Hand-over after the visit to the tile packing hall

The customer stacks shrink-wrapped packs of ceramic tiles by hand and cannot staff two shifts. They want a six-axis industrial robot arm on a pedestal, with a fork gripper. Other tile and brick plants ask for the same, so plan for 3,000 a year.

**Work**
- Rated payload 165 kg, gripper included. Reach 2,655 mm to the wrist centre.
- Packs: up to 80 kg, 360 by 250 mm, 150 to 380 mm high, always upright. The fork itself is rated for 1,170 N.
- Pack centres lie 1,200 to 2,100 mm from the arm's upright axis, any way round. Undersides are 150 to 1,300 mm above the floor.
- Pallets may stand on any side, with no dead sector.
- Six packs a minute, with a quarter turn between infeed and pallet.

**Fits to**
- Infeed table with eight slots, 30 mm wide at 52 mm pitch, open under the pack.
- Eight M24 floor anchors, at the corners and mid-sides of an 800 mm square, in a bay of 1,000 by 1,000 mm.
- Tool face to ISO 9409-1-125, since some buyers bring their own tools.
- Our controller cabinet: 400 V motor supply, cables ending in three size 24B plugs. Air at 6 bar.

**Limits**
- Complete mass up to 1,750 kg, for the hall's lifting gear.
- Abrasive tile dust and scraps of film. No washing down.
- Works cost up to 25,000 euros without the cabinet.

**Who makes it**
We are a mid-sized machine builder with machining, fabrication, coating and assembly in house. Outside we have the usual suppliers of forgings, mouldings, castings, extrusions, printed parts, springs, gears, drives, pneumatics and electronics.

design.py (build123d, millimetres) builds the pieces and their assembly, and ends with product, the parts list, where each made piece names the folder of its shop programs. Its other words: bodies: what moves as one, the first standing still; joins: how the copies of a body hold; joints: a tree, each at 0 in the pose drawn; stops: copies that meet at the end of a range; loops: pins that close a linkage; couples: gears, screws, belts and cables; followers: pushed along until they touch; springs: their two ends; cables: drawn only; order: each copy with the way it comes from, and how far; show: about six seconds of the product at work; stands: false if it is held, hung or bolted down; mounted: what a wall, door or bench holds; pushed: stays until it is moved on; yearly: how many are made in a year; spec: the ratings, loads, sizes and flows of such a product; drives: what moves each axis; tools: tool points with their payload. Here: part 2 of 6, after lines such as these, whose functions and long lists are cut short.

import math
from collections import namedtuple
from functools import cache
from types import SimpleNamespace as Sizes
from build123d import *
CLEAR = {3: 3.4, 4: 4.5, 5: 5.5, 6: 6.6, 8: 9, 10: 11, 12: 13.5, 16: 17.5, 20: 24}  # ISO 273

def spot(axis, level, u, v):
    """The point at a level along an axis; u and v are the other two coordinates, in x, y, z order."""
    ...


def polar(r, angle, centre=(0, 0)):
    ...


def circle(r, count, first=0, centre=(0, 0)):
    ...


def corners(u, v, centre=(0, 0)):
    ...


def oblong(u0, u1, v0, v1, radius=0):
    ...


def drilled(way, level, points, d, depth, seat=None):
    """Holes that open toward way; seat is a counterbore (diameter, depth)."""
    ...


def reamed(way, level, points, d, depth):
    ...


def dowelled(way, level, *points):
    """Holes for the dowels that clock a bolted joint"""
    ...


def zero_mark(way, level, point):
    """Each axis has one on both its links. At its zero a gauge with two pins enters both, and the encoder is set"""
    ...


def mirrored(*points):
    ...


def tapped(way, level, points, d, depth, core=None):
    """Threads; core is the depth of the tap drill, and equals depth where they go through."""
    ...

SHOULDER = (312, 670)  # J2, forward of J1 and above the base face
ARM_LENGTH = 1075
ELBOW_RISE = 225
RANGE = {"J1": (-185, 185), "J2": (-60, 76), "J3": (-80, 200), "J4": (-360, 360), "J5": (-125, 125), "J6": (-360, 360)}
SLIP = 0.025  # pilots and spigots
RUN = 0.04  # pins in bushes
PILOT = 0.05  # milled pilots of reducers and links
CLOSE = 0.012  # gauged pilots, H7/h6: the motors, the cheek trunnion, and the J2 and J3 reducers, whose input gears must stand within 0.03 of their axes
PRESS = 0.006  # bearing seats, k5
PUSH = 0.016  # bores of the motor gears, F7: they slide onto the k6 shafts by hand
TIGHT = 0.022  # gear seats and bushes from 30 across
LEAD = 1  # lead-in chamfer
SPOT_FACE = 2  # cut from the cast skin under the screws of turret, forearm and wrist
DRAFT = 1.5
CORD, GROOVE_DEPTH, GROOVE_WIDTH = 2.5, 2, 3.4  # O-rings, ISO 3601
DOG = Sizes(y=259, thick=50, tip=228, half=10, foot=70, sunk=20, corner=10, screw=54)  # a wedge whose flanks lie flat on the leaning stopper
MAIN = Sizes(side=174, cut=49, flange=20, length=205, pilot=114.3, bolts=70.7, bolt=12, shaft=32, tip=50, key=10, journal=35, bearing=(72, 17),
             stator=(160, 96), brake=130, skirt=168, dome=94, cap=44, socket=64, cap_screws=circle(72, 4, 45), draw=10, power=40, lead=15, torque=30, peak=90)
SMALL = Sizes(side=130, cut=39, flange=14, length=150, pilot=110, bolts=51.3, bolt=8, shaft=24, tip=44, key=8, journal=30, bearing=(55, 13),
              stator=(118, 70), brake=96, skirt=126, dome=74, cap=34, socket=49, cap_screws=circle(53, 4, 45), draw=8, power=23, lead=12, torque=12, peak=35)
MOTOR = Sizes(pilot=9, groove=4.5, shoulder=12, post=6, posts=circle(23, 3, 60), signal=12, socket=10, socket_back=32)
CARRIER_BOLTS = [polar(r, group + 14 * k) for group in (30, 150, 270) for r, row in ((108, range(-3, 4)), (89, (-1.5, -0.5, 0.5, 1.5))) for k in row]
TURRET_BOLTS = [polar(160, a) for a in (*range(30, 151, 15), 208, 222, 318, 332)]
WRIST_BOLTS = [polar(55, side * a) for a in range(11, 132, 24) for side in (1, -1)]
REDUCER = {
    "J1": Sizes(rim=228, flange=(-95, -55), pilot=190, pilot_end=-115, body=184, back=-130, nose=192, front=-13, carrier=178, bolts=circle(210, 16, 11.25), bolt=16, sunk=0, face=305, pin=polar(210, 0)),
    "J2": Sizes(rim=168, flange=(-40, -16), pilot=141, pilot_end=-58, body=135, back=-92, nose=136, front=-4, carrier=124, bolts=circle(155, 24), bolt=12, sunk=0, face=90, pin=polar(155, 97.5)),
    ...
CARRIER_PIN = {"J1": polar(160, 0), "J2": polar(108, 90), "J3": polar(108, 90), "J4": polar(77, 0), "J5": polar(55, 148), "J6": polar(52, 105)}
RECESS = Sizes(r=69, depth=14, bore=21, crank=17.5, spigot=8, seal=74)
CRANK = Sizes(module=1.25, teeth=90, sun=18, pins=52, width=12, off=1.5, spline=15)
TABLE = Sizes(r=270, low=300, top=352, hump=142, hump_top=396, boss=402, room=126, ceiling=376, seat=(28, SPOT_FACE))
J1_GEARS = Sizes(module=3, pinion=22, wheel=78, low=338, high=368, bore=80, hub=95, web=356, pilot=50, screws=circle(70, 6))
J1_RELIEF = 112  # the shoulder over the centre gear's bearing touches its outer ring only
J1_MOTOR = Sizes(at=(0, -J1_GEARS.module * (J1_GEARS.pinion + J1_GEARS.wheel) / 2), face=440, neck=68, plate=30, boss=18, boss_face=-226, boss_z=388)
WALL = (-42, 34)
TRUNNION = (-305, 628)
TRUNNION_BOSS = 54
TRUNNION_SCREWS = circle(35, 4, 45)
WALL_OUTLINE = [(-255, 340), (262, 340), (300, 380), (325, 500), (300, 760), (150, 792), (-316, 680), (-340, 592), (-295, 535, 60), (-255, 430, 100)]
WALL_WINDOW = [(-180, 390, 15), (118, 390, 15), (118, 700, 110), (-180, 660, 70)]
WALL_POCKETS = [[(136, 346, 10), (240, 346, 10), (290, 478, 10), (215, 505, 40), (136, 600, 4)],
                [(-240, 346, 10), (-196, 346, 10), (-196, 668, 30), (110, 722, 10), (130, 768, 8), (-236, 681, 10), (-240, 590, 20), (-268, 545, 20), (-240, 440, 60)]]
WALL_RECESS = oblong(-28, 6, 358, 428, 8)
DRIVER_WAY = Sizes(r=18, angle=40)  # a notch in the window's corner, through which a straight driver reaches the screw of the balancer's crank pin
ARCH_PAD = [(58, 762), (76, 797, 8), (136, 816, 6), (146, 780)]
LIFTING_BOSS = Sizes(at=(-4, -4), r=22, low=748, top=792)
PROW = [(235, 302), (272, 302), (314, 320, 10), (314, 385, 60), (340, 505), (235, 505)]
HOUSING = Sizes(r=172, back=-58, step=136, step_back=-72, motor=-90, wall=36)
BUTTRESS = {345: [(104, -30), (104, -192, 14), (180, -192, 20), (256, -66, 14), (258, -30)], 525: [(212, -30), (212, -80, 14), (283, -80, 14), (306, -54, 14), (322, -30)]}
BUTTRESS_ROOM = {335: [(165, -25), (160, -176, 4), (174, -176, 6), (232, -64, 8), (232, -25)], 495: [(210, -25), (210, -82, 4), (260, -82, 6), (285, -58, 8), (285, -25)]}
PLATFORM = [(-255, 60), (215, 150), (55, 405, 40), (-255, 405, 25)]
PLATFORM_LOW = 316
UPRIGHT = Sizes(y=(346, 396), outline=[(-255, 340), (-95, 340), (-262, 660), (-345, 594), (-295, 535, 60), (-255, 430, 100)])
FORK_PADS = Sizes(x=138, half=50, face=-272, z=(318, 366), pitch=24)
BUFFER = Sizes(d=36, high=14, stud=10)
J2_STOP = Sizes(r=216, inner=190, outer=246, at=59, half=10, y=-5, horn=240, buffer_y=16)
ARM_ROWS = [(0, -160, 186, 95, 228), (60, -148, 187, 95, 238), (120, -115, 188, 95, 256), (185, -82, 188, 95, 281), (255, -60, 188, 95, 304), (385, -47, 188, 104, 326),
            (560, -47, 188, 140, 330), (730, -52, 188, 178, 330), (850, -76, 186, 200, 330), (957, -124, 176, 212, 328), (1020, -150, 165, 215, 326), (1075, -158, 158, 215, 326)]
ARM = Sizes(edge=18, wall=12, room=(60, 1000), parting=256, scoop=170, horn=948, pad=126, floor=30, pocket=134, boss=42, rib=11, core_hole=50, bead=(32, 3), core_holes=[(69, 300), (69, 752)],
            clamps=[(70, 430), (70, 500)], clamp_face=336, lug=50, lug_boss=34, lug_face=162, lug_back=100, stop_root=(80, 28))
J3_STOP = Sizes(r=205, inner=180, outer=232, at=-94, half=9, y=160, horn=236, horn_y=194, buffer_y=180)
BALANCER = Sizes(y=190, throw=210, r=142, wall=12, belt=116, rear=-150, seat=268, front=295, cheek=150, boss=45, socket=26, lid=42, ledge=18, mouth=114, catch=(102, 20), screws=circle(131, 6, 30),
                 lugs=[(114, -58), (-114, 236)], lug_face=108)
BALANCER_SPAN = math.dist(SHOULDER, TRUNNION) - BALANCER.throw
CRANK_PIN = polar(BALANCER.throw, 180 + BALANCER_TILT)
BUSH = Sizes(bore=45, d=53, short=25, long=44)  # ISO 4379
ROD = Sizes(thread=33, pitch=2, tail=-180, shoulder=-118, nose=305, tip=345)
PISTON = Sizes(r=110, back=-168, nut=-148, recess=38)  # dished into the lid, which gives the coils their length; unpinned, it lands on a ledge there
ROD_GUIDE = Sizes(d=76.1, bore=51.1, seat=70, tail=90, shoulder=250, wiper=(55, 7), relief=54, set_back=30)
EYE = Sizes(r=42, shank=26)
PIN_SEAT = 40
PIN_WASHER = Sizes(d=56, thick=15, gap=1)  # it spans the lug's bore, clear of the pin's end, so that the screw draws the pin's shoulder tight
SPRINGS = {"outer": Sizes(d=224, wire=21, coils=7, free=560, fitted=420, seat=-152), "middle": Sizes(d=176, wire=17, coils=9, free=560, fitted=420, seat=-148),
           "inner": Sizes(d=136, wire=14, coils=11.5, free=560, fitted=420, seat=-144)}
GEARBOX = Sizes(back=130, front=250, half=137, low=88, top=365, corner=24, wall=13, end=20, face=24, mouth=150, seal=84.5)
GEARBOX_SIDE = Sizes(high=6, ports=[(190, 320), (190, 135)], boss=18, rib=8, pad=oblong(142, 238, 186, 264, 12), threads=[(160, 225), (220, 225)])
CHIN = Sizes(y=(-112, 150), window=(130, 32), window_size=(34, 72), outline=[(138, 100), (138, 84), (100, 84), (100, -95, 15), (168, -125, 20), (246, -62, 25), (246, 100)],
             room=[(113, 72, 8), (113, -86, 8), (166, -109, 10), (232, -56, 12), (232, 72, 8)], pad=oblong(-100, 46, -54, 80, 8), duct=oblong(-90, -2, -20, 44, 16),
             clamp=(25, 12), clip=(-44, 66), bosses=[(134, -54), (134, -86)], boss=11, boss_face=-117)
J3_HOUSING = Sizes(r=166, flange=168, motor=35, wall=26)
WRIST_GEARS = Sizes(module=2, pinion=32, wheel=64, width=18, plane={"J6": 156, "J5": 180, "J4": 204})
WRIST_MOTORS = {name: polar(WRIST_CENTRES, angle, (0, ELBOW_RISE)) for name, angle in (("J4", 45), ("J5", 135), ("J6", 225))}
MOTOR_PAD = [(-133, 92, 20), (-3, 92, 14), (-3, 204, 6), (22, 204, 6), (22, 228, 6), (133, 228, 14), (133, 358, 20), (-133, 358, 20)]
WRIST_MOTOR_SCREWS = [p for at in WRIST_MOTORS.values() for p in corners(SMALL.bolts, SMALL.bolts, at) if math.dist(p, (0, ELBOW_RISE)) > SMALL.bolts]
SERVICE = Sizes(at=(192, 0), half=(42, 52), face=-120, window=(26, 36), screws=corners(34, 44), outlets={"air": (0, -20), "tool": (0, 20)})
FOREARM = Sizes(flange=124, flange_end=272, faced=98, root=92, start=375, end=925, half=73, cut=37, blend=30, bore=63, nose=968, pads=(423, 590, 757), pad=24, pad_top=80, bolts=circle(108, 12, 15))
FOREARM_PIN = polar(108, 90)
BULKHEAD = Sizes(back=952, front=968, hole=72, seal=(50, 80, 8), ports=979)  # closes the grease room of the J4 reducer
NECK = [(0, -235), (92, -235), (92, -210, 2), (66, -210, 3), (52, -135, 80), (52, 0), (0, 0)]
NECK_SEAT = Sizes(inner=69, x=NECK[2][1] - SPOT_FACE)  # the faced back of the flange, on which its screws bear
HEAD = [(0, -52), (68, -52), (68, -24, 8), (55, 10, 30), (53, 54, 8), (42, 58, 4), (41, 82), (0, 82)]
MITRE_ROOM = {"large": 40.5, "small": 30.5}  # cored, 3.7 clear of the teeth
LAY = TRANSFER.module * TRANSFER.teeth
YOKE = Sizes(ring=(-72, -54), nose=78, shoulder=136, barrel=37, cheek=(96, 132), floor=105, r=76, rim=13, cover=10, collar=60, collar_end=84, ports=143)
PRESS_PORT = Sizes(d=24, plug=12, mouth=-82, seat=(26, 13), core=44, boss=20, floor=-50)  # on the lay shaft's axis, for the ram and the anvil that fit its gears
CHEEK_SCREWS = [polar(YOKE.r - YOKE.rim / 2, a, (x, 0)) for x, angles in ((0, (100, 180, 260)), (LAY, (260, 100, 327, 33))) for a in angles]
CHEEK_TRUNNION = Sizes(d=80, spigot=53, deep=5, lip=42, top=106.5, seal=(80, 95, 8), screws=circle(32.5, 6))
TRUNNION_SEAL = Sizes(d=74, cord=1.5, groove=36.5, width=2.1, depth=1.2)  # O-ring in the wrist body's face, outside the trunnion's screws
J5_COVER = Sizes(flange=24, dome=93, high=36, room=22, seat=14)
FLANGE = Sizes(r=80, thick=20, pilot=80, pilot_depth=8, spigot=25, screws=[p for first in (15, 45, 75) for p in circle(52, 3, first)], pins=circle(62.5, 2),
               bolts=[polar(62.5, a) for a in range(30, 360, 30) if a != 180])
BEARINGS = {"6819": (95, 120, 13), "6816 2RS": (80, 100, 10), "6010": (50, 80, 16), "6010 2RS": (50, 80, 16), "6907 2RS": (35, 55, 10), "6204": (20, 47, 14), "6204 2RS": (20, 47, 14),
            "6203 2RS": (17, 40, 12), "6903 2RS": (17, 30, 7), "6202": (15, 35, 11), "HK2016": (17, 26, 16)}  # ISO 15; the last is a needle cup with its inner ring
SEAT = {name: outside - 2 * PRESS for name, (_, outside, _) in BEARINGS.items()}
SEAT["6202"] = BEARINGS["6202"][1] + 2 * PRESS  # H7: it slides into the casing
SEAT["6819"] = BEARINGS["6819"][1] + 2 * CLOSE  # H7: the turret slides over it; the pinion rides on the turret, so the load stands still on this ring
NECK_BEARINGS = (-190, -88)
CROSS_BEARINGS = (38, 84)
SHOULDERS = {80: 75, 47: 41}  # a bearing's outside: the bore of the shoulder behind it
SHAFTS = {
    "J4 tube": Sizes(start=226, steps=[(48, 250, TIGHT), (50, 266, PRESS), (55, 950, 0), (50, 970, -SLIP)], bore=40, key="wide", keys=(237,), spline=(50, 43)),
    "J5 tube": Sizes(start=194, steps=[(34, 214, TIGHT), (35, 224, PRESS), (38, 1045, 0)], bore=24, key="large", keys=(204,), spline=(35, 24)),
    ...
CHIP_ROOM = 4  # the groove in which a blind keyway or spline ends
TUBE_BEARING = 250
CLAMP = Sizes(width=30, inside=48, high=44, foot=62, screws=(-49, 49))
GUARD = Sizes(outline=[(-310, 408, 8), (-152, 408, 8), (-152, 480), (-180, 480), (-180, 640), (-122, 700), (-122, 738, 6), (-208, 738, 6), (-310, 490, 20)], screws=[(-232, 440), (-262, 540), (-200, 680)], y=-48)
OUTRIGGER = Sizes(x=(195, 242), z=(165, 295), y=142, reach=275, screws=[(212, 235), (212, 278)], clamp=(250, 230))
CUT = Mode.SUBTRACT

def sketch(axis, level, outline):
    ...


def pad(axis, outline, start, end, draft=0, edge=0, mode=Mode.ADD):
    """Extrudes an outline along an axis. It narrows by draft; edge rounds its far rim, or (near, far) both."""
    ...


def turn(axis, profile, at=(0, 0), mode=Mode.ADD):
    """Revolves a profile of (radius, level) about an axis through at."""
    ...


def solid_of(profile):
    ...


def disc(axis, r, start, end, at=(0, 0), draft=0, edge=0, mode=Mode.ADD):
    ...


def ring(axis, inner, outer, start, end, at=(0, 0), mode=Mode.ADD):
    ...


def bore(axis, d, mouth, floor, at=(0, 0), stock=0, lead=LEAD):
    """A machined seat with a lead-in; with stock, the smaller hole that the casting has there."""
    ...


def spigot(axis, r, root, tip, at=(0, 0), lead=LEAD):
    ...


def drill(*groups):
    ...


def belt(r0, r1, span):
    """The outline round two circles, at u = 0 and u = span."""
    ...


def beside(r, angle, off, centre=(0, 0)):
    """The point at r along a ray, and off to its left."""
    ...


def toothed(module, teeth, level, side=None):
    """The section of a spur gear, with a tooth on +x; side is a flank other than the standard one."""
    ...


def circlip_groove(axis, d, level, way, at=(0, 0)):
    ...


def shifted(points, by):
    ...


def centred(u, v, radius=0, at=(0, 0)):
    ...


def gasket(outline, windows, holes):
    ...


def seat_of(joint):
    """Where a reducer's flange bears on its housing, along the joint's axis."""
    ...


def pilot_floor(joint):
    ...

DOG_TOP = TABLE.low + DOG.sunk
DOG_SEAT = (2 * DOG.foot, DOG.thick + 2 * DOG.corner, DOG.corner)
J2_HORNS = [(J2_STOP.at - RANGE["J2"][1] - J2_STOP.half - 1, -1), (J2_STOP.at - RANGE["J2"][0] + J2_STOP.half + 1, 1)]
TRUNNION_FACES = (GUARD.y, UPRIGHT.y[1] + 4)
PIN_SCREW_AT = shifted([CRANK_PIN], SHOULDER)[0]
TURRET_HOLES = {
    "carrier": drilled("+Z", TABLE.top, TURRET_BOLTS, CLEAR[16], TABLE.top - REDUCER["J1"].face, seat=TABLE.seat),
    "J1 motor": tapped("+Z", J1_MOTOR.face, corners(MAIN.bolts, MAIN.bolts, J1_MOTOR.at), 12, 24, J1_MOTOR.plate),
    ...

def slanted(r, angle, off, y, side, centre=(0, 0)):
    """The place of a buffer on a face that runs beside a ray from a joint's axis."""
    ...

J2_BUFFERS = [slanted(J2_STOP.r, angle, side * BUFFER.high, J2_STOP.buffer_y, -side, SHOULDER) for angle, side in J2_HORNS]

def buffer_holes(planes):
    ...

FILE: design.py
def turret_casting(stock=0):
    seat, j2, motor_pad = seat_of("J2"), REDUCER["J2"], MAIN.side + 6
    with BuildPart() as part:
        turn("Z", [(0, TABLE.low), (TABLE.r, TABLE.low, 4), (TABLE.r - 1, TABLE.top, 8), (TABLE.hump + 1, TABLE.top, 3), (TABLE.hump, TABLE.hump_top, 16),
                   (66, TABLE.hump_top), (62, TABLE.boss), (0, TABLE.boss)])
        if stock:
            disc("Z", TABLE.r - 4, TABLE.low + 1, TABLE.low - stock)
        pad("Z", PLATFORM, PLATFORM_LOW, TABLE.top, edge=(6, 0))
        for side in (-1, 1):
            pad("Y", oblong(side * FORK_PADS.x - FORK_PADS.half, side * FORK_PADS.x + FORK_PADS.half, *FORK_PADS.z, 20), -180, FORK_PADS.face, edge=3)
        # The arched wall from the shoulder back to the balancer, and its outer upright
        wall = pad("Y", WALL_OUTLINE, *WALL, edge=(8, 8), mode=Mode.PRIVATE)
        add(wall - [pad("Y", outline, WALL[1] + 1, WALL[0] + web, mode=Mode.PRIVATE) for outline, web in zip([WALL_WINDOW, *WALL_POCKETS], (-1, 14, 24))])
        r = DRIVER_WAY.r
        pad("Y", [(*beside(u, DRIVER_WAY.angle, v, PIN_SCREW_AT), r) for u, v, _ in oblong(-4 * r, r, -r, r)], *WALL, mode=CUT)
        pad("Y", ARCH_PAD, WALL[0] + 12, WALL[1] - 12, edge=(3, 3))
        disc("Z", LIFTING_BOSS.r + 2, LIFTING_BOSS.low, LIFTING_BOSS.top, LIFTING_BOSS.at, draft=3, edge=3)
        pad("Y", UPRIGHT.outline, *UPRIGHT.y, edge=(6, 6))
        disc("Y", TRUNNION_BOSS, BALANCER.y - BALANCER.cheek - 2, TRUNNION_FACES[0] - stock, TRUNNION)
        disc("Y", TRUNNION_BOSS, BALANCER.y + BALANCER.cheek + 2, TRUNNION_FACES[1] + stock, TRUNNION)
        for at in GUARD.screws:
            disc("Y", 13, WALL[0] + 10, GUARD.y - 22, at, draft=3)
        # Shoulder housing, with its buttress, prow and stop horns
        turn("Y", [(0, HOUSING.step_back), (HOUSING.step, HOUSING.step_back, 8), (HOUSING.step + 4, HOUSING.back, 4), (HOUSING.r, HOUSING.back, 8), (HOUSING.r, seat + stock), (0, seat + stock)], SHOULDER)
        pad("Y", centred(motor_pad, motor_pad, 18, SHOULDER), HOUSING.back, HOUSING.motor - stock)
        loft([sketch("Z", z, outline) for z, outline in BUTTRESS.items()], ruled=True)
        pad("Y", PROW, 12, 46, edge=(5, 5))
        for angle, side in J2_HORNS:
            off = side * BUFFER.high
            pad("Y", [beside(150, angle, off, SHOULDER), (*beside(J2_STOP.horn, angle, off, SHOULDER), 5), (*beside(J2_STOP.horn, angle, off + side * 28, SHOULDER), 12), beside(110, angle, side * 128, SHOULDER)], -14, 44, edge=(4, 4))
        for at in TURRET_BOLTS[-2:]:
            disc("Z", 16, TABLE.top, 520, at, mode=CUT)
        loft([sketch("Z", z, outline) for z, outline in BUTTRESS_ROOM.items()], ruled=True, mode=CUT)
        pad("X", WALL_RECESS, 340, 220, mode=CUT)
        # Seat of the J1 motor
        disc("Z", J1_MOTOR.neck, TABLE.top - 5, J1_MOTOR.face - 5, J1_MOTOR.at)
        pad("Z", centred(motor_pad, motor_pad, 18, J1_MOTOR.at), J1_MOTOR.face - J1_MOTOR.plate, J1_MOTOR.face + stock)
        disc("Y", J1_MOTOR.boss, J1_MOTOR.at[1], J1_MOTOR.boss_face, (0, J1_MOTOR.boss_z), edge=3)
        # Gear rooms
        turn("Z", [(0, TABLE.low - stock), (TABLE.room, TABLE.low - stock), (TABLE.room, TABLE.ceiling, 5), (0, TABLE.ceiling)], mode=CUT)
        disc("Z", 44, TABLE.low, TABLE.boss, mode=CUT)
        disc("Z", 52, J1_MOTOR.face + stock, J1_GEARS.low - 10, J1_MOTOR.at, edge=6, mode=CUT)
        turn("Y", [(0, seat + stock), (j2.pilot - 4, seat + stock), (j2.pilot - 4, -28, 8), (52, -58, 10), (52, HOUSING.motor - stock), (0, HOUSING.motor - stock)], SHOULDER, CUT)
        disc("Y", BUSH.bore / 2 - stock, TRUNNION_FACES[0] - stock, TRUNNION_FACES[1] + stock, TRUNNION, mode=CUT)
        if not stock:
            bore("Z", 2 * REDUCER["J1"].carrier, TABLE.low, REDUCER["J1"].face)
            bore("Z", SEAT["6819"], TABLE.ceiling, TABLE.ceiling + 10)
            disc("Z", J1_RELIEF / 2, TABLE.ceiling, TABLE.ceiling + 11, mode=CUT)
            bore("Z", 95, TABLE.ceiling + 11, TABLE.boss - 4)
            pad("Z", centred(*DOG_SEAT, (0, DOG.y)), TABLE.low, DOG_TOP, mode=CUT)
            bore("Z", MAIN.pilot, J1_MOTOR.face, J1_MOTOR.face - 11, J1_MOTOR.at)
            bore("Y", 2 * j2.pilot, seat, pilot_floor("J2"), SHOULDER)
            bore("Y", MAIN.pilot, HOUSING.motor, HOUSING.motor + HOUSING.wall, SHOULDER)
    return part.part


def make_turret():
    with BuildPart() as part:
        add(turret_casting())
        drill(*TURRET_HOLES.values())
        buffer_holes(J2_BUFFERS)
    return part.part


# ================================================================ lower arm

ARM_ENDS = {"J2": (0, 0), "J3": (0, ARM_LENGTH)}
ARM_HOLES = {
    **{joint: drilled("+Y", REDUCER[joint].face + ARM.floor, shifted(CARRIER_BOLTS, at), CLEAR[12], ARM.floor, seat=(20, 2)) for joint, at in ARM_ENDS.items()},
    "clamps": tapped("+Y", ARM.clamp_face, [(x + off, z) for x, z in ARM.clamps for off in CLAMP.screws], 8, 14, 22),
    **{f"{joint} dowel": dowelled("-Y", REDUCER[joint].face, *shifted([CARRIER_PIN[joint]], at)) for joint, at in ARM_ENDS.items()},
    "J2 zero": zero_mark("+X", ARM_ROWS[0][2] + 1, (190, 0)),
    "J3 zero": zero_mark("-X", ARM_ROWS[-1][1] - 1.5, (265, ARM_LENGTH)),
}
J3_BUFFERS = [slanted(J3_STOP.r, J3_STOP.at + side * J3_STOP.half, 0, J3_STOP.buffer_y, side, ARM_ENDS["J3"]) for side in (-1, 1)]


def arm_row(z):
    """The lower arm's row at any height, on curves that never overshoot the given rows."""
    rates = [[(q - p) / (b[0] - a[0]) for p, q in zip(a, b)] for a, b in zip(ARM_ROWS, ARM_ROWS[1:])]
    level = [1, 0, 0, 0, 0]
    slopes = [level, *([2 * p * q / (p + q) if p * q > 0 else 0 for p, q in zip(a, b)] for a, b in zip(rates, rates[1:])), level]
    k = max(i for i, row in enumerate(ARM_ROWS[:-1]) if row[0] <= z)
    h = ARM_ROWS[k + 1][0] - ARM_ROWS[k][0]
    t = (z - ARM_ROWS[k][0]) / h
    return [(1 + 2 * t) * (1 - t) ** 2 * a + t * (1 - t) ** 2 * h * p + t * t * (3 - 2 * t) * b + t * t * (t - 1) * h * q for a, b, p, q in zip(ARM_ROWS[k], ARM_ROWS[k + 1], slopes[k], slopes[k + 1])]


def arm_section(z, wall=0):
    """A box section with round edges, drafted both ways from its widest line."""
    _, back, front, inner, outer = arm_row(z)
    back, front, inner, outer = back + wall, front - wall, inner + wall, outer - wall
    edge, slope = ARM.edge - wall / 2, math.tan(math.radians(DRAFT))
    mid = min(ARM.parting, outer - edge - 6)
    low, high = (mid - inner) * slope, (outer - mid) * slope
    return [(front - low, inner, edge), (front, mid), (front - high, outer, edge), (back + high, outer, edge), (back, mid), (back + low, inner, edge)]


def arm_beam(start, end, wall=0, count=21):
    levels = [start + (end - start) * k / (count - 1) for k in range(count)]
    return [sketch("Z", z, arm_section(z, wall)) for z in levels]


def sector(inner, outer, angle, half, centre=(0, 0), radius=6):
    return [(*polar(r, angle + side * half, centre), radius) for r, side in ((inner, -1), (outer, -1), (outer, 1), (inner, 1))]


def bolt_pockets(level, at):
    """Three pockets between a middle boss and its ribs."""
    with BuildSketch(Plane(origin=spot("Y", level, *at), x_dir=(1, 0, 0), z_dir=(0, -1, 0))) as pockets:
        Circle(ARM.pocket)
        Circle(ARM.boss, mode=CUT)
        with PolarLocations(ARM.pocket / 2, 3, 90):
            Rectangle(ARM.pocket + 10, 2 * ARM.rib, mode=CUT)
        fillet([v for v in pockets.vertices() if abs(v.Y) > 1e-6], 12)
    return pockets.sketch


def arm_casting(stock=0):
    with BuildPart() as part:
        loft(arm_beam(0, ARM_LENGTH))
        for z, way in ((0, 1), (ARM_LENGTH, -1)):
            _, back, front, inner, outer = arm_row(z)
            x = (back + front) / 2
            revolve(sketch("Z", z, arm_section(z)[:3] + [(x, outer), (x, inner)]), Axis((x, 0, z), (0, way, 0)), 180)
        turn("Y", [(0, 150), (ARM.scoop + 3, 150), (ARM.scoop, REDUCER["J3"].face + 4, 4), (0, REDUCER["J3"].face + 4)], ARM_ENDS["J3"], CUT)
        pad("Y", oblong(-ARM.scoop, -ARM.scoop / 2, ARM.horn, ARM_LENGTH), 150, REDUCER["J3"].face + 4, mode=CUT)  # the scoop's rear horn ends blunt
        # Balancer lug, stop blocks and pads for the harness clamps
        pad("Y", [(CRANK_PIN[0] + u, CRANK_PIN[1] + v, r) for u, v, r in belt(ARM.lug, 95, 150)], ARM.lug_face - 4, ARM.lug_back + 4, DRAFT)
        disc("Y", ARM.lug_boss + stock * math.tan(math.radians(DRAFT)), ARM.lug_face + stock, ARM.lug_back - stock, CRANK_PIN, DRAFT)
        pad("Y", sector(J2_STOP.inner, J2_STOP.outer, J2_STOP.at, J2_STOP.half), ARM_ROWS[0][3] + 10, J2_STOP.y, edge=4)
        pad("Y", sector(J3_STOP.inner, J3_STOP.outer, J3_STOP.at, J3_STOP.half, ARM_ENDS["J3"]), 215, J3_STOP.y, edge=3)
        for at in ARM.clamps:
            pad("Y", centred(2 * CLAMP.foot + 10, CLAMP.width + 10, 10, at), ARM.clamp_face - 14, ARM.clamp_face, draft=5)
        for joint, at in ARM_ENDS.items():
            face = REDUCER[joint].face
            disc("Y", ARM.pad, face + 10, face - stock, at, draft=5)
            spigot("Y", RECESS.r - PILOT + stock, face, face - RECESS.spigot - stock, at)
            extrude(bolt_pockets(face + ARM.floor, at), -160, mode=CUT)
            disc("Y", ARM.boss - 16, face + 190, face + ARM.floor, at, edge=8, mode=CUT)
        hubs = [disc("Y", r + ARM.wall + 2, 0, y + ARM.wall, ARM_ENDS[joint], mode=Mode.PRIVATE) for joint, r, y in (("J2", ARM.pocket + 6, 340), ("J3", ARM.pocket + 6, 340), ("J3", ARM.scoop, 250))]
        hubs.append(disc("Y", ARM.stop_root[0], 0, ARM_ROWS[0][3] + ARM.stop_root[1], polar(J2_STOP.r, J2_STOP.at), mode=Mode.PRIVATE))  # backs the stop block
        add(loft(arm_beam(*ARM.room, ARM.wall, 18), mode=Mode.PRIVATE) - hubs, mode=CUT)
        for at in ARM.core_holes:
            inner, (r, high) = arm_row(at[1])[3], ARM.bead
            add(loft(arm_beam(at[1] - r - 5, at[1] + r + 5, -high, 3), mode=Mode.PRIVATE) & disc("Y", r, inner - 20, inner + ARM.wall + 8, at, mode=Mode.PRIVATE))
            disc("Y", ARM.core_hole / 2, inner - 15, inner + 40, at, mode=CUT)
        disc("Y", PIN_SEAT / 2 - stock, ARM_ROWS[0][3], ARM.lug_face + stock, CRANK_PIN, mode=CUT)
    return part.part


def make_lower_arm():
    with BuildPart() as part:
        add(arm_casting())
        drill(*ARM_HOLES.values())
        buffer_holes(J3_BUFFERS)
    return part.part


# ================================================================ balancer

CAN_HOLES = tapped("-Z", BALANCER.rear, BALANCER.screws, 8, 18)
LID_HOLES = drilled("+Z", BALANCER.ledge, BALANCER.screws, CLEAR[8], BALANCER.ledge, seat=(15, 2))

def can_casting(stock=0):
    b, room = BALANCER, BALANCER.r - BALANCER.wall
    with BuildPart() as part:
        turn("Z", [(0, b.rear - stock), (b.r, b.rear - stock), (b.r, b.front - 8, 22), (48, b.front - 4), (45, b.front), (45, b.front + stock), (0, b.front + stock)])
        for side in (-1, 1):
            disc("Y", b.boss + 2, side * 100, side * (b.cheek + stock), draft=3)
            for at in b.lugs:
                disc("Y", 26, side * 20, side * b.lug_face, at, draft=2, edge=4)
        turn("Z", [(0, b.rear - stock), (b.belt + 3, b.rear - stock), (b.belt + 3, b.rear + 28), (room, b.rear + 50), (room, -70), (b.belt, -40), (b.belt, 40), (room, 70),
                   (room, b.seat, 12), (0, b.seat)], mode=CUT)
        for s in list(SPRINGS.values())[1:]:
            disc("Z", s.d / 2 + 1.5, b.seat, s.seat + s.fitted, mode=CUT)
        disc("Z", s.d / 2 - s.wire - 1.5, s.seat + s.fitted, ROD_GUIDE.shoulder + 1, draft=3, edge=3)
        disc("Z", ROD_GUIDE.seat / 2 - stock, ROD_GUIDE.shoulder, b.front + stock, mode=CUT)
        if not stock:
            for side in (-1, 1):
                bore("Y", BUSH.d, side * b.cheek, side * (b.cheek - b.socket))
    return part.part


def make_balancer_can():
    with BuildPart() as part:
        add(can_casting())
        drill(CAN_HOLES)
    return part.part


def lid_casting(stock=0):
    b, (catch, deep) = BALANCER, BALANCER.catch
    with BuildPart() as part:
        turn("Z", [(b.mouth, 0), (b.mouth, -stock), (b.r, -stock), (b.r, 0), (b.r - 2, b.lid, 24), (86, b.lid + 2, 2), (84, b.lid + 7, 2), (0, b.lid + 7),
                   (0, b.lid - 5), (catch - 1, b.lid - 9, 8), (catch, deep, 2), (b.mouth - 1, deep, 2)])
        for a in range(30, 360, 60):
            notch = [(*beside(r, a, off), 9) for r, off in ((b.r + 20, -10), (b.r + 20, 10), (b.r - 22, 10), (b.r - 22, -10))]
            pad("Z", notch, b.lid + 3, b.ledge, 2, mode=CUT)
    return part.part


def make_balancer_lid():
    with BuildPart() as part:
        add(lid_casting())
        drill(LID_HOLES)
    return part.part


PISTON_STEPS = [(s.d / 2 - s.wire - 1, s.seat) for s in SPRINGS.values()]
PISTON_PROFILE = [(PISTON.r - LEAD, PISTON.back), (PISTON.r, PISTON.back + LEAD), (PISTON.r, PISTON_STEPS[0][1]),
                  *[(r, level) for (r, low), (_, high) in zip(PISTON_STEPS, PISTON_STEPS[1:] + [(0, ROD.shoulder)]) for level in (low, high)]]
PISTON_BORE = 34
PISTON_RECESS = [(PISTON.recess + LEAD, PISTON.back), (PISTON.recess, PISTON.back + LEAD), (PISTON.recess, PISTON.nut), (PISTON_BORE / 2, PISTON.nut)]  # for the rod's nut and its socket


def make_piston():
    with BuildPart() as part:
        turn("Z", PISTON_PROFILE + [(PISTON_BORE / 2, ROD.shoulder)] + PISTON_RECESS[::-1])
    return part.part


GUIDE_PROFILE = [(ROD_GUIDE.seat / 2 - LEAD, BALANCER.front), (ROD_GUIDE.seat / 2 + 2 * TIGHT, BALANCER.front - 2), (ROD_GUIDE.seat / 2 + 2 * TIGHT, ROD_GUIDE.shoulder), (ROD_GUIDE.d / 2, ROD_GUIDE.shoulder)]
ROD_BUSHES = (ROD_GUIDE.shoulder - ROD_GUIDE.set_back - BUSH.short, ROD_GUIDE.tail)
WIPER_FLOOR = BALANCER.front - LEAD - ROD_GUIDE.wiper[1]
ROD_RADIUS = BUSH.bore / 2 - RUN  # ground; with its chrome it runs 0.06 to 0.1 free in the pressed bushes


def make_rod_guide():
    """A tube in the can's nose that holds the rod's two bushes far apart, so that the piston runs clear of the can.
    Both lie behind the length that is pressed into the can, whose fit therefore leaves their bores alone."""
    with BuildPart() as part:
        turn("Z", GUIDE_PROFILE + [(ROD_GUIDE.d / 2, ROD_GUIDE.tail), (ROD_GUIDE.bore / 2, ROD_GUIDE.tail), (ROD_GUIDE.bore / 2, BALANCER.front)])
        bore("Z", ROD_GUIDE.wiper[0], BALANCER.front, WIPER_FLOOR)
        disc("Z", ROD_GUIDE.relief / 2, WIPER_FLOOR, ROD_BUSHES[0] + BUSH.short, mode=CUT)
        bore("Z", BUSH.d, ROD_BUSHES[0] + BUSH.short, ROD_BUSHES[0], lead=(ROD_GUIDE.relief - BUSH.d) / 2)
        bore("Z", BUSH.d, ROD_GUIDE.tail, ROD_BUSHES[1] + BUSH.short)
    return part.part


def threaded_end(tip, shoulder):
    """The rod's M33 x 2 end, from its tip over the relief to its shoulder."""
    r, way = ROD.thread / 2, math.copysign(1, shoulder - tip)
    return [(r - 2, tip), (r, tip + 2 * way), (r, shoulder - 5 * way), (r - 1.5, shoulder - 5 * way), (r - 1.5, shoulder), (ROD_RADIUS - LEAD, shoulder), (ROD_RADIUS, shoulder + LEAD * way)]


def make_balancer_rod():
    with BuildPart() as part:
        turn("Z", solid_of(threaded_end(ROD.tail, ROD.shoulder) + threaded_end(ROD.tip, ROD.nose)[::-1]))
    return part.part


EYE_LENGTH = BALANCER_SPAN - ROD.nose
EYE_THREAD = ROD.tip - ROD.nose + 4


def eye_casting(stock=0):
    with BuildPart() as part:
        half = BUSH.long / 2 + stock
        turn("Y", [(0, -half), (EYE.r - 1, -half), (EYE.r, 0), (EYE.r - 1, half), (0, half)])
        turn("Z", [(0, -EYE_LENGTH - stock), (EYE.shank, -EYE_LENGTH - stock), (EYE.shank, -58, 10), (19, -46, 10), (19, -30), (0, -30)])
        disc("Y", BUSH.d / 2 - stock, -half, half, mode=CUT)
    return part.part


def make_rod_eye():
    with BuildPart() as part:
        add(eye_casting())
        disc("Z", ROD.thread / 2, -EYE_LENGTH, EYE_THREAD - EYE_LENGTH, mode=CUT)
        disc("Z", (ROD.thread - ROD.pitch) / 2, -EYE_LENGTH, EYE_THREAD + 4 - EYE_LENGTH, mode=CUT)
    return part.part


PIN_HOLES = drilled("+Z", 10, TRUNNION_SCREWS, CLEAR[8], 10)
TRUNNION_GREASE = tapped("+Z", PIN_HOLES.depth, [(0, 0)], 10, 13, 70)


def trunnion_profile(side):
    """The pin reaches from its flange to 1 mm short of the floor of the can's socket."""
    length, r = abs(TRUNNION_FACES[side] - BALANCER.y) - BALANCER.cheek + BALANCER.socket - 1, BUSH.bore / 2 - RUN
    return [(r - LEAD, -length), (r, LEAD - length), (r, 0), (45, 0), (45, PIN_HOLES.depth - LEAD), (45 - LEAD, PIN_HOLES.depth)]


def trunnion_holes(side):
    """Grease passes down the pin to the floor of the socket, and back through the bush"""
    return PIN_HOLES, TRUNNION_GREASE, drilled("-Z", trunnion_profile(side)[0][1], [(0, 0)], 8, 60)


def trunnion_pin(side):
    with BuildPart() as part:
        turn("Z", solid_of(trunnion_profile(side)))
        drill(*trunnion_holes(side))
    return part.part


def make_right_trunnion():
    return trunnion_pin(0)


def make_left_trunnion():
    return trunnion_pin(1)


PIN_TIP = ARM.lug_back + PIN_WASHER.gap
PIN_HEAD = BALANCER.y + BUSH.long / 2 + 1
CRANK_PIN_PROFILE = [(PIN_SEAT / 2 - LEAD, PIN_TIP), (PIN_SEAT / 2 - SLIP, PIN_TIP + LEAD), (PIN_SEAT / 2 - SLIP, ARM.lug_face), (BUSH.bore / 2 - RUN, ARM.lug_face), (BUSH.bore / 2 - RUN, PIN_HEAD),
                     (30, PIN_HEAD), (30, PIN_HEAD + 7), (29, PIN_HEAD + 8)]
CRANK_PIN_HOLE = tapped("-Z", PIN_TIP, [(0, 0)], 16, 30)
CRANK_PIN_GREASE = tapped("+Z", CRANK_PIN_PROFILE[-1][1], [(0, 0)], 10, 13, 38), drilled("+X", BUSH.bore / 2, [(0, BALANCER.y)], 5, BUSH.bore / 2)


def make_crank_pin():
    with BuildPart() as part:
        turn("Z", solid_of(CRANK_PIN_PROFILE))
        drill(CRANK_PIN_HOLE, *CRANK_PIN_GREASE)
    return part.part


PIN_WASHER_PROFILE = [(PIN_WASHER.d / 2 - LEAD, 0), (PIN_WASHER.d / 2, LEAD), (PIN_WASHER.d / 2, PIN_WASHER.thick - LEAD), (PIN_WASHER.d / 2 - LEAD, PIN_WASHER.thick)]
PIN_WASHER_HOLE = drilled("+Z", PIN_WASHER.thick, [(0, 0)], CLEAR[CRANK_PIN_HOLE.d], PIN_WASHER.thick)


def make_pin_washer():
    with BuildPart() as part:
        turn("Z", solid_of(PIN_WASHER_PROFILE))
        drill(PIN_WASHER_HOLE)
    return part.part


# ================================================================ elbow casing and forearm

FOREARM_AXIS = (0, ELBOW_RISE)
GEARBOX_FACE = -GEARBOX.half - GEARBOX_SIDE.high
J3_HORN = (J3_STOP.at + 180 - sum(RANGE["J3"]) / 2, 180 - (RANGE["J3"][1] - RANGE["J3"][0]) / 2 - J3_STOP.half - 5.5)  # its middle and half its angle
# The blind threads round the gearbox leave 3 of wall between the drill's point and the grease room
ELBOW_HOLES = {
    "reducer": tapped("+Y", seat_of("J3"), REDUCER["J3"].bolts, 12, 26),
    "J3 motor": tapped("-Y", J3_HOUSING.motor, corners(MAIN.bolts, MAIN.bolts), 12, 23),
    "wrist motors": tapped("-X", GEARBOX.back, WRIST_MOTOR_SCREWS, 8, 13, 15),
    "forearm": tapped("+X", GEARBOX.front, shifted(FOREARM.bolts, FOREARM_AXIS), 10, 16, 18.5),
    "clamp": tapped("+X", GEARBOX.front, [(CHIN.clamp[0], CHIN.clamp[1] + off) for off in CLAMP.screws], 8, 11),
    "clip": tapped("+X", GEARBOX.front, [CHIN.clip], 10, 13),
    "chin bosses": tapped("-Y", CHIN.boss_face, CHIN.bosses, 8, 10),
    "side pad": tapped("-Y", GEARBOX_FACE, GEARBOX_SIDE.threads, 10, 11, 13.5),
    "service": tapped("-Y", SERVICE.face, shifted(SERVICE.screws, SERVICE.at), 6, 12),
    "outrigger": tapped("+Y", OUTRIGGER.y, OUTRIGGER.screws, 8, 11, 13),
    "J3 grease": tapped("-Y", 128, [polar(118, a) for a in (180, 270)], 10, 14, 14),
    "gearbox grease": tapped("-Y", GEARBOX_FACE, GEARBOX_SIDE.ports, 10, GEARBOX.wall + GEARBOX_SIDE.high, GEARBOX.wall + GEARBOX_SIDE.high),
    "case dowel": dowelled("+Y", seat_of("J3"), *mirrored(REDUCER["J3"].pin)),
    "forearm dowel": dowelled("+X", GEARBOX.front, *shifted([FOREARM_PIN], FOREARM_AXIS)),
    "J3 zero": zero_mark("-X", -J3_HOUSING.r, (190, 0)),
}


def elbow_casting(stock=0):
    g, seat, j3, motor = GEARBOX, seat_of("J3"), REDUCER["J3"], J3_HOUSING.motor
    with BuildPart() as part:
        turn("Y", [(0, motor + 5), (84, motor + 5), (88, 100, 20), (104, 128, 5), (146, 128, 14), (150, J3_HOUSING.flange, 4), (J3_HOUSING.r, J3_HOUSING.flange, 5), (J3_HOUSING.r, seat + stock), (0, seat + stock)])
        pad("Y", centred(MAIN.side + 4, MAIN.side + 4, 18), motor - stock, motor + 32, edge=5)
        pad("X", oblong(-g.half, g.half, g.low, g.top, g.corner), g.back + 4, g.front + stock)
        pad("X", MOTOR_PAD, g.back + 5, g.back - stock)
        pad("Y", CHIN.outline, *CHIN.y, edge=(10, 10))
        pad("Y", [(20, 100), (20, 158), (g.back + 10, 190), (g.back + 50, 160), (g.front - 14, 150, 20), (g.front - 14, -20, 30), (110, -100)], g.half - 2, g.half + 22, edge=6)
        pad("Y", oblong(60, 110, -12, 12), motor + 20, 135)
        pad("Y", sector(160, J3_STOP.horn, *J3_HORN), g.half + 10, J3_STOP.horn_y, edge=3)
        # On the right side: a pad for the user's fittings, a rib between the bosses of the two grease ports, and two bosses on the chin
        side = GEARBOX_SIDE
        (x, high), (_, low) = side.ports
        pad("Y", side.pad, 1 - g.half, GEARBOX_FACE, draft=10)
        pad("Y", oblong(x - side.rib, x + side.rib, low, high), 1 - g.half, GEARBOX_FACE + 2, draft=10)
        for at in side.ports:
            disc("Y", side.boss, 1 - g.half, GEARBOX_FACE, at, draft=10)
        for at in CHIN.bosses:
            disc("Y", CHIN.boss + 1, CHIN.y[0] + 1, CHIN.boss_face, at, draft=10)
        # Pads for the harness clamp, the service plate and the harness outrigger
        pad("X", CHIN.pad, g.front - 10, g.front + stock)
        pad("Y", centred(2 * SERVICE.half[0], 2 * SERVICE.half[1], 8, SERVICE.at), CHIN.y[0] + 5, SERVICE.face - stock)
        pad("Y", oblong(*OUTRIGGER.x, OUTRIGGER.z[0] + 50, OUTRIGGER.z[1], 6), g.half - 2, OUTRIGGER.y)
        # Cored rooms
        turn("Y", [(0, motor - stock), (52, motor - stock), (52, motor + 20), (72, motor + 36, 8), (76, 108, 20), (96, 142, 8), (j3.pilot - 3.5, 142, 6), (j3.pilot - 3.5, seat + stock), (0, seat + stock)], mode=CUT)
        pad("X", oblong(g.wall - g.half, g.half - g.wall, g.low + g.wall, g.top - g.wall, g.corner - 10), g.back + g.end, g.front - g.face, mode=CUT)
        pad("Y", CHIN.room, CHIN.y[0] + g.wall, 114, mode=CUT)
        pad("Y", centred(2 * SERVICE.window[0], 2 * SERVICE.window[1], 10, SERVICE.at), SERVICE.face - stock, 0, mode=CUT)
        pad("Y", centred(*CHIN.window_size, 10, CHIN.window), CHIN.y[0], 0, mode=CUT)
        pad("X", CHIN.duct, g.front + stock, g.front - 30, mode=CUT)
        disc("X", g.mouth / 2 - stock, g.front - g.face - 1, g.front + stock, FOREARM_AXIS, mode=CUT)
        for at in WRIST_MOTORS.values():
            disc("X", SMALL.pilot / 2 - 5, g.back - stock, g.back + g.end + 1, at, mode=CUT)
        if not stock:
            bore("Y", 2 * j3.pilot, seat, pilot_floor("J3"))
            bore("Y", MAIN.pilot, motor, motor + J3_HOUSING.wall)
            bore("X", g.mouth, g.front, g.front - g.face, FOREARM_AXIS)
            ring("X", g.seal, g.seal + GROOVE_WIDTH, g.front - GROOVE_DEPTH, g.front, FOREARM_AXIS, CUT)
            bore("X", SEAT["6202"], g.back + g.end, SHAFTS["J6 shaft"].start, FOREARM_AXIS, lead=0.4)
            disc("X", 14, g.back + g.end, SHAFTS["J6 shaft"].start - 2, FOREARM_AXIS, mode=CUT)
            for at in WRIST_MOTORS.values():
                bore("X", SMALL.pilot, g.back, g.back + 11, at)
    return part.part


def make_elbow_casing():
    with BuildPart() as part:
        add(elbow_casting())
        drill(*ELBOW_HOLES.values())
    return part.part


FOREARM_HOLES = {
    "root": drilled("-X", GEARBOX.front, FOREARM.bolts, CLEAR[10], FOREARM.flange_end - GEARBOX.front),
    "reducer": tapped("+X", seat_of("J4"), REDUCER["J4"].bolts, 8, 19),
    "pads": tapped("+Z", FOREARM.pad_top, [(x, 0) for x in FOREARM.pads], 10, 20, 24),  # deep enough for eyebolts, DIN 580
    "grease": tapped("+Y", REDUCER["J4"].rim, [(BULKHEAD.ports, 0)], 10, 14, 32),
    "drain": tapped("-Z", -REDUCER["J4"].rim, [(BULKHEAD.ports, 0)], 10, 14, 32),
    "root pin": dowelled("-X", GEARBOX.front, FOREARM_PIN),
    "case dowel": dowelled("+X", seat_of("J4"), REDUCER["J4"].pin),
    "J4 zero": zero_mark("+Z", REDUCER["J4"].rim, (988, 0)),
}
FOREARM_SPIGOT = GEARBOX.front - 8
TUBE_SEAL = BULKHEAD.front - LEAD - BULKHEAD.seal[2]


def forearm_section(x):
    """Eight flats with blended corners; the side flats are drafted from the parting."""
    f, lean = FOREARM, 1
    top = [(f.half, 0), (f.half - lean, f.half - f.cut, f.blend), (f.half - f.cut, f.half, f.blend), (f.cut - f.half, f.half, f.blend), (lean - f.half, f.half - f.cut, f.blend)]
    return sketch("X", x, top + [(-p[0], -p[1], *p[2:]) for p in top])


def forearm_casting(stock=0):
    f, root, tip, j4 = FOREARM, GEARBOX.front, seat_of("J4"), REDUCER["J4"]
    with BuildPart() as part:
        extrude(forearm_section(f.flange_end), f.nose - f.flange_end, dir=(1, 0, 0))
        turn("X", [(0, root - stock), (f.flange, root - stock), (f.flange, f.flange_end + SPOT_FACE, 3), (f.root, f.flange_end + SPOT_FACE, 5), (f.root - 8, f.flange_end + 28, 60),
                   (f.half - 3, f.start + 25), (0, f.start + 25)])
        turn("X", [(0, f.end - 30), (f.half - 3, f.end - 30), (f.half + 8, f.end + 12, 40), (j4.rim, f.nose, 8), (j4.rim, tip + stock), (0, tip + stock)])
        spigot("X", GEARBOX.mouth / 2 - PILOT + stock, root, FOREARM_SPIGOT - stock)
        for x in f.pads:
            disc("Z", f.pad + 3, f.half - 5, f.pad_top, (x, 0), draft=15)
        turn("X", [(0, FOREARM_SPIGOT - stock), (35, FOREARM_SPIGOT - stock), (35, f.flange_end + 10), (50, f.flange_end + 10, 4), (52, root + 12, 6), (f.bore + 14, root + 12, 10), (f.bore, f.start - 20), (f.bore, f.end - 10),
                   (j4.pilot - 4, tip - 26), (j4.pilot - 4, tip + stock), (0, tip + stock)], mode=CUT)
        for x in f.pads:  # bosses under the eyebolt threads
            disc("Z", 14, f.bore + 1, f.bore - 11, (x, 0), draft=10, edge=3)
        ring("X", BULKHEAD.hole / 2, j4.pilot - 4, BULKHEAD.back, BULKHEAD.front)
        if not stock:
            ring("X", f.faced, f.flange + 1, f.flange_end, f.flange_end + SPOT_FACE, mode=CUT)
            bore("X", SEAT["6010 2RS"], FOREARM_SPIGOT, TUBE_BEARING + BEARINGS["6010 2RS"][2])
            circlip_groove("X", 80, TUBE_BEARING, -1)
            bore("X", BULKHEAD.seal[1], BULKHEAD.front, TUBE_SEAL)
            bore("X", 2 * j4.pilot, tip, pilot_floor("J4") - 3)
    return part.part


def make_forearm():
    with BuildPart() as part:
        add(forearm_casting())
        drill(*FOREARM_HOLES.values())
    return part.part


# ================================================================ wrist

NECK_BOLTS = circle(77, 12, 15)
WRIST_HOLES = {
    "flange": drilled("-X", NECK[0][1], NECK_BOLTS, CLEAR[8], NECK_SEAT.x - NECK[0][1]),
    "carrier": tapped("-Y", HEAD[0][1], WRIST_BOLTS, 10, 20, 23),
    "grease": tapped("+Y", NECK[-2][0], [(-110, 0)], 10, 14, 14),
    "trunnion": tapped("+Y", HEAD[-1][1], CHEEK_TRUNNION.screws, 6, 15),
    "J4 dowel": dowelled("-X", NECK[0][1], CARRIER_PIN["J4"]),
    "J5 dowel": dowelled("-Y", HEAD[0][1], *mirrored(CARRIER_PIN["J5"])),
    "J4 zero": zero_mark("+Z", NECK[1][0], (-222, 0)),
    "J5 zero": zero_mark("+Z", HEAD[-3][0], (0, 70)),
}
NECK_SPIGOT = 50
HEAD_MOUTH = 80
NECK_CORE, HEAD_CORE = 70, 75
NECK_SHOULDER = (NECK_BEARINGS[1] + BEARINGS["6010"][2], -64)
TRUNNION_FLOOR = HEAD[-1][1] - CHEEK_TRUNNION.deep - 1
YOKE_HOLES = {
    "J5": tapped("-Y", YOKE.ring[0], REDUCER["J5"].bolts, 8, 14, 16),
    "J6": tapped("+X", seat_of("J6"), REDUCER["J6"].bolts, 8, 16),
    "cover": tapped("+Y", YOKE.cheek[1], CHEEK_SCREWS, 6, 13),
    "J5 dowel": dowelled("-Y", YOKE.ring[0], *mirrored(REDUCER["J5"].pin)),
    "J6 dowel": dowelled("+X", seat_of("J6"), REDUCER["J6"].pin),
    "grease": tapped("-Y", -REDUCER["J6"].rim, [(YOKE.ports, 0)], 10, 14, 32),
    "drain": tapped("+Z", REDUCER["J6"].rim, [(YOKE.ports, 0)], 10, 14, 32),
    "press port": tapped("-Y", PRESS_PORT.mouth, [(LAY, 0)], PRESS_PORT.d, PRESS_PORT.floor - PRESS_PORT.mouth, PRESS_PORT.core)._replace(seat=PRESS_PORT.seat),
    "J5 zero": zero_mark("+Z", YOKE.r, (0, 108)),
    "J6 zero": zero_mark("-Z", -REDUCER["J6"].rim, (150, 0)),
}


def wrist_casting(stock=0):
    rear, right, left = NECK[0][1], HEAD[0][1], HEAD[-1][1]
    with BuildPart() as part:
        turn("X", [(r, x - stock * (x == rear), *more) for r, x, *more in NECK[:-2]] + [(NECK[-2][0] - 1, -20), (0, -20)])
        turn("Y", [(r, y + stock * ((y == left) - (y == right)), *more) for r, y, *more in HEAD])
        spigot("X", NECK_SPIGOT - SLIP + stock, rear, rear - 5 - stock)
        # Room for the two mitre pairs
        large, small, shoulder = MITRE_ROOM["large"], MITRE_ROOM["small"], SHOULDERS[47] / 2 - 3
        turn("X", solid_of([(NECK_CORE / 2, rear - 10), (NECK_CORE / 2, NECK_SHOULDER[1]), (large, NECK_SHOULDER[1]), (large, -29), (29, -18)]), mode=CUT)
        turn("Y", solid_of([(HEAD_CORE / 2, right - stock), (HEAD_CORE / 2, right + 7), (large, right + 7), (large, -24), (small, -12), (small, 32, 4), (shoulder, 32), (shoulder, left + stock)]), mode=CUT)
        if not stock:
            ring("X", NECK_SEAT.inner, NECK[2][0] + 1, NECK_SEAT.x, NECK[2][1], mode=CUT)
            bore("X", SEAT["6010"], rear - 5, NECK_SHOULDER[0])
            disc("X", SHOULDERS[80] / 2, *NECK_SHOULDER, mode=CUT)
            circlip_groove("X", 80, NECK_BEARINGS[0], -1)
            bore("Y", HEAD_MOUTH, right, right + 8)
            bore("Y", CHEEK_TRUNNION.spigot, left, TRUNNION_FLOOR)
            ring("Y", TRUNNION_SEAL.groove, TRUNNION_SEAL.groove + TRUNNION_SEAL.width, left - TRUNNION_SEAL.depth, left, mode=CUT)
            bore("Y", SEAT["6204"], TRUNNION_FLOOR, CROSS_BEARINGS[0])
            disc("Y", SHOULDERS[47] / 2, CROSS_BEARINGS[0], 0, mode=CUT)
    return part.part


def make_wrist_body():
    with BuildPart() as part:
        add(wrist_casting())
        drill(*WRIST_HOLES.values())
    return part.part


CHEEK_TRUNNION_PROFILE = [(CHEEK_TRUNNION.spigot / 2 - 0.5, TRUNNION_FLOOR + 1), (CHEEK_TRUNNION.spigot / 2 - CLOSE, TRUNNION_FLOOR + 1.5), (CHEEK_TRUNNION.spigot / 2 - CLOSE, HEAD[-1][1]),
                          (CHEEK_TRUNNION.d / 2 - LEAD, HEAD[-1][1]), (CHEEK_TRUNNION.d / 2 + PRESS, HEAD[-1][1] + 2), (CHEEK_TRUNNION.d / 2 + PRESS, YOKE.floor),
                          (CHEEK_TRUNNION.lip, YOKE.floor), (CHEEK_TRUNNION.lip, CHEEK_TRUNNION.top)]
CHEEK_TRUNNION_HOLES = drilled("+Z", CHEEK_TRUNNION.top, CHEEK_TRUNNION.screws, CLEAR[6], CHEEK_TRUNNION.top - HEAD[-1][1], seat=(11, 7))
CROSS_CIRCLIP = CROSS_BEARINGS[1] + BEARINGS["6204"][2]


def make_cheek_trunnion():
    """Bolted to the wrist body through the cheek. It carries the yoke's second bearing outside, and the cross shaft's within"""
    with BuildPart() as part:
        turn("Z", solid_of(CHEEK_TRUNNION_PROFILE))
        bore("Z", SEAT["6204"], CHEEK_TRUNNION.top, TRUNNION_FLOOR)
        circlip_groove("Z", 47, CROSS_CIRCLIP, 1)
        drill(CHEEK_TRUNNION_HOLES)
    return part.part


CHEEK_OUTLINE, CHEEK_ROOM = [oblong(-r, LAY + r, -r, r, r) for r in (YOKE.r, YOKE.r - YOKE.rim)]
CHEEK_BEARING = YOKE.floor - BEARINGS["6816 2RS"][2]


def yoke_casting(stock=0):
    y, seat, j5, j6 = YOKE, seat_of("J6"), REDUCER["J5"], REDUCER["J6"]
    with BuildPart() as part:
        disc("Y", j5.rim, y.ring[0] - stock, y.ring[1], edge=3)
        pad("Y", [(60, -92), (y.shoulder + 8, -56), (y.shoulder + 8, 56), (60, 92)], y.ring[0] + 1, y.ring[1] - 1)
        turn("X", [(0, y.nose), (14, y.nose), (j6.rim, y.shoulder, 10), (j6.rim, seat + stock), (0, seat + stock)])
        turn("Y", [(0, y.ring[0] + 2), (y.barrel, y.ring[0] + 2), (y.barrel, 50, 40), (y.barrel + 6, y.cheek[0] + 2), (0, y.cheek[0] + 2)], (LAY, 0))
        pad("Y", CHEEK_OUTLINE, y.cheek[1] + stock, y.cheek[0], edge=6)
        disc("Y", y.collar, y.cheek[0], y.collar_end, edge=3)
        # Rooms for the J5 reducer, the transfer gears and the last mitre pair
        disc("Y", j5.nose - stock, y.ring[0] - stock, y.ring[1] + 1, mode=CUT)
        pad("Y", CHEEK_ROOM, y.floor, y.cheek[1] + stock, mode=CUT)
        disc("Y", CHEEK_TRUNNION.seal[1] / 2 - stock, y.collar_end, y.floor, mode=CUT)
        disc("Y", SHOULDERS[47] / 2 - stock, y.floor, 0, (LAY, 0), mode=CUT)
        disc("Y", MITRE_ROOM["small"], -9, 32, (LAY, 0), mode=CUT)
        room = turn("X", [(0, LAY - 20), (22, LAY - 20, 8), (j6.pilot - 4, y.shoulder - 4, 10), (j6.pilot - 4, seat + stock), (0, seat + stock)], mode=Mode.PRIVATE)
        barrel = disc("Y", y.barrel, 32, y.floor, (LAY, 0), mode=Mode.PRIVATE) & disc("X", j5.rim, 0, pilot_floor("J6") - 4, mode=Mode.PRIVATE)
        boss = disc("Y", PRESS_PORT.boss, y.ring[0], PRESS_PORT.floor, (LAY, 0), mode=Mode.PRIVATE)
        add(room - barrel - boss, mode=CUT)
        if not stock:
            bore("Y", 2 * j5.nose, y.ring[0], y.ring[1] + 1)
            bore("X", 2 * j6.pilot, seat, pilot_floor("J6") - 2)
            bore("Y", SEAT["6816 2RS"], y.floor, CHEEK_BEARING, lead=0.5)
            bore("Y", SEAT["6204"], y.floor, CROSS_BEARINGS[0], (LAY, 0))
            circlip_groove("Y", 47, CROSS_CIRCLIP, 1, (LAY, 0))
    return part.part


def make_wrist_yoke():
    with BuildPart() as part:
        add(yoke_casting())
        drill(*YOKE_HOLES.values())
    return part.part


J5_COVER_HOLES = {
    "rim": drilled("+Z", J5_COVER.flange, REDUCER["J5"].bolts, CLEAR[8], J5_COVER.flange, seat=(14, 5)),
    "grease": tapped("+Z", J5_COVER.high, [(0, 0)], 10, J5_COVER.high - J5_COVER.room, J5_COVER.high - J5_COVER.room),
}


def j5_cover_casting(stock=0):
    c, j5 = J5_COVER, REDUCER["J5"]
    with BuildPart() as part:
        turn("Z", [(0, -stock), (j5.rim, -stock), (j5.rim, 0), (j5.rim - 1, c.flange, 2), (c.dome, c.flange), (c.dome - 3, c.high, 6), (0, c.high)])
        disc("Z", j5.pilot - 2, -stock, c.room, draft=2, edge=4, mode=CUT)
        if not stock:
            bore("Z", 2 * j5.pilot, 0, J5_COVER.seat)
    return part.part


def make_j5_cover():
    with BuildPart() as part:
        add(j5_cover_casting())
        drill(*J5_COVER_HOLES.values())
    return part.part


CHEEK_COVER_HOLES = {"rim": drilled("+Z", YOKE.cover, CHEEK_SCREWS, CLEAR[6], YOKE.cover), "grease": tapped("+Z", YOKE.cover, [(LAY / 2, 35), (LAY / 2, -35)], 10, YOKE.cover, YOKE.cover)}


def make_cheek_cover():
    with BuildPart() as part:
        pad("Z", CHEEK_OUTLINE, 0, YOKE.cover)
        drill(*CHEEK_COVER_HOLES.values())
    return part.part


def make_cheek_gasket():
    return gasket(CHEEK_OUTLINE, [CHEEK_ROOM], [(CLEAR[6], at) for at in CHEEK_SCREWS])


FLANGE_PROFILE = [(FLANGE.spigot - LEAD, -4), (FLANGE.spigot - SLIP, -3), (FLANGE.spigot - SLIP, 0), (FLANGE.r - LEAD, 0), (FLANGE.r, LEAD), (FLANGE.r, FLANGE.thick - LEAD), (FLANGE.r - LEAD, FLANGE.thick)]

FLANGE_HOLES = {
    "carrier": drilled("+Z", FLANGE.thick, FLANGE.screws, CLEAR[10], FLANGE.thick, seat=(18, 11)),
    "tool": tapped("+Z", FLANGE.thick, FLANGE.bolts, 10, FLANGE.thick, FLANGE.thick),
    "pins": reamed("+Z", FLANGE.thick, FLANGE.pins, 10, 12),
    "dowel": dowelled("-Z", 0, CARRIER_PIN["J6"]),
    "J6 zero": zero_mark("-X", -FLANGE.r, (0, FLANGE.thick / 2)),
}


def make_tool_flange():
    with BuildPart() as part:
        turn("Z", solid_of(FLANGE_PROFILE))
        bore("Z", FLANGE.pilot, FLANGE.thick, FLANGE.thick - FLANGE.pilot_depth)
        drill(*FLANGE_HOLES.values())
    return part.part


# ================================================================ gears and shafts

GEAR_FOOT = MOTOR.shoulder + 1


def motor_key_top(motor):
    return motor.shaft / 2 + 3


def input_sizes(joint, motor_face):
    """An input gear reaches from the motor's flange to the three wheels of its reducer."""
    wheels = REDUCER[joint].face + REDUCER[joint].back - CRANK.off - motor_face
    return Sizes(motor=MAIN, module=CRANK.module, teeth=CRANK.sun, hub=25, start=wheels - CRANK.width - 1, end=wheels + 1)


PINIONS = {
    "J1": Sizes(motor=MAIN, module=J1_GEARS.module, teeth=J1_GEARS.pinion, hub=26, start=J1_MOTOR.face - J1_GEARS.high - 2, end=J1_MOTOR.face - J1_GEARS.low + 2),
    "J2": input_sizes("J2", HOUSING.motor),
    "J3": input_sizes("J3", J3_HOUSING.motor),
    **{joint: Sizes(motor=SMALL, module=WRIST_GEARS.module, teeth=WRIST_GEARS.pinion, hub=21, start=x - GEARBOX.back - 1, end=x - GEARBOX.back + WRIST_GEARS.width + 1) for joint, x in WRIST_GEARS.plane.items()},
}


def tip_radius(module, teeth):
    return module * (teeth + 2) / 2


def gear_seat(motor):
    return motor.shaft + 2 * PUSH


def motor_keyway(motor):
    """The keyway's top and end, and the radius of the groove in which it ends."""
    return motor_key_top(motor) + 0.3, motor.tip - 2 - CHIP_ROOM, motor_key_top(motor) + 1


def draw_hole(joint):
    """Each motor gear slides onto its keyed shaft, with no force through the motor's bearings; a bolt through it clamps it against the shaft's end."""
    p = PINIONS[joint]
    head = p.end if joint in ARM_ENDS else p.motor.tip + p.motor.draw
    top = max(head, p.end)
    return drilled("+Z", top, [(0, 0)], CLEAR[p.motor.draw], top - p.motor.tip, seat=(18, top - head) if top > head else None)


def motor_bore(joint):
    m = PINIONS[joint].motor
    top, end, room = motor_keyway(m)
    bore("Z", gear_seat(m), GEAR_FOOT, m.tip, lead=0.5)
    pad("Z", oblong(0, top, -m.key / 2, m.key / 2), MOTOR.shoulder, end, mode=CUT)
    disc("Z", room, end, end + CHIP_ROOM, mode=CUT)
    drill(draw_hole(joint))


def pinion(joint):
    p = PINIONS[joint]
    with BuildPart() as part:
        extrude(toothed(p.module, p.teeth, p.start), p.end - p.start, dir=(0, 0, 1))
        disc("Z", p.hub, GEAR_FOOT, draw_hole(joint).points[0].Z)
        motor_bore(joint)
    return part.part


INPUT_NECK = CRANK.module * (CRANK.sun / 2 - 1.25) - 0.2
INPUT_CONE = [(PINIONS["J2"].hub, MAIN.tip + 1), (15, MAIN.tip + 7)]  # leaves room for the hob
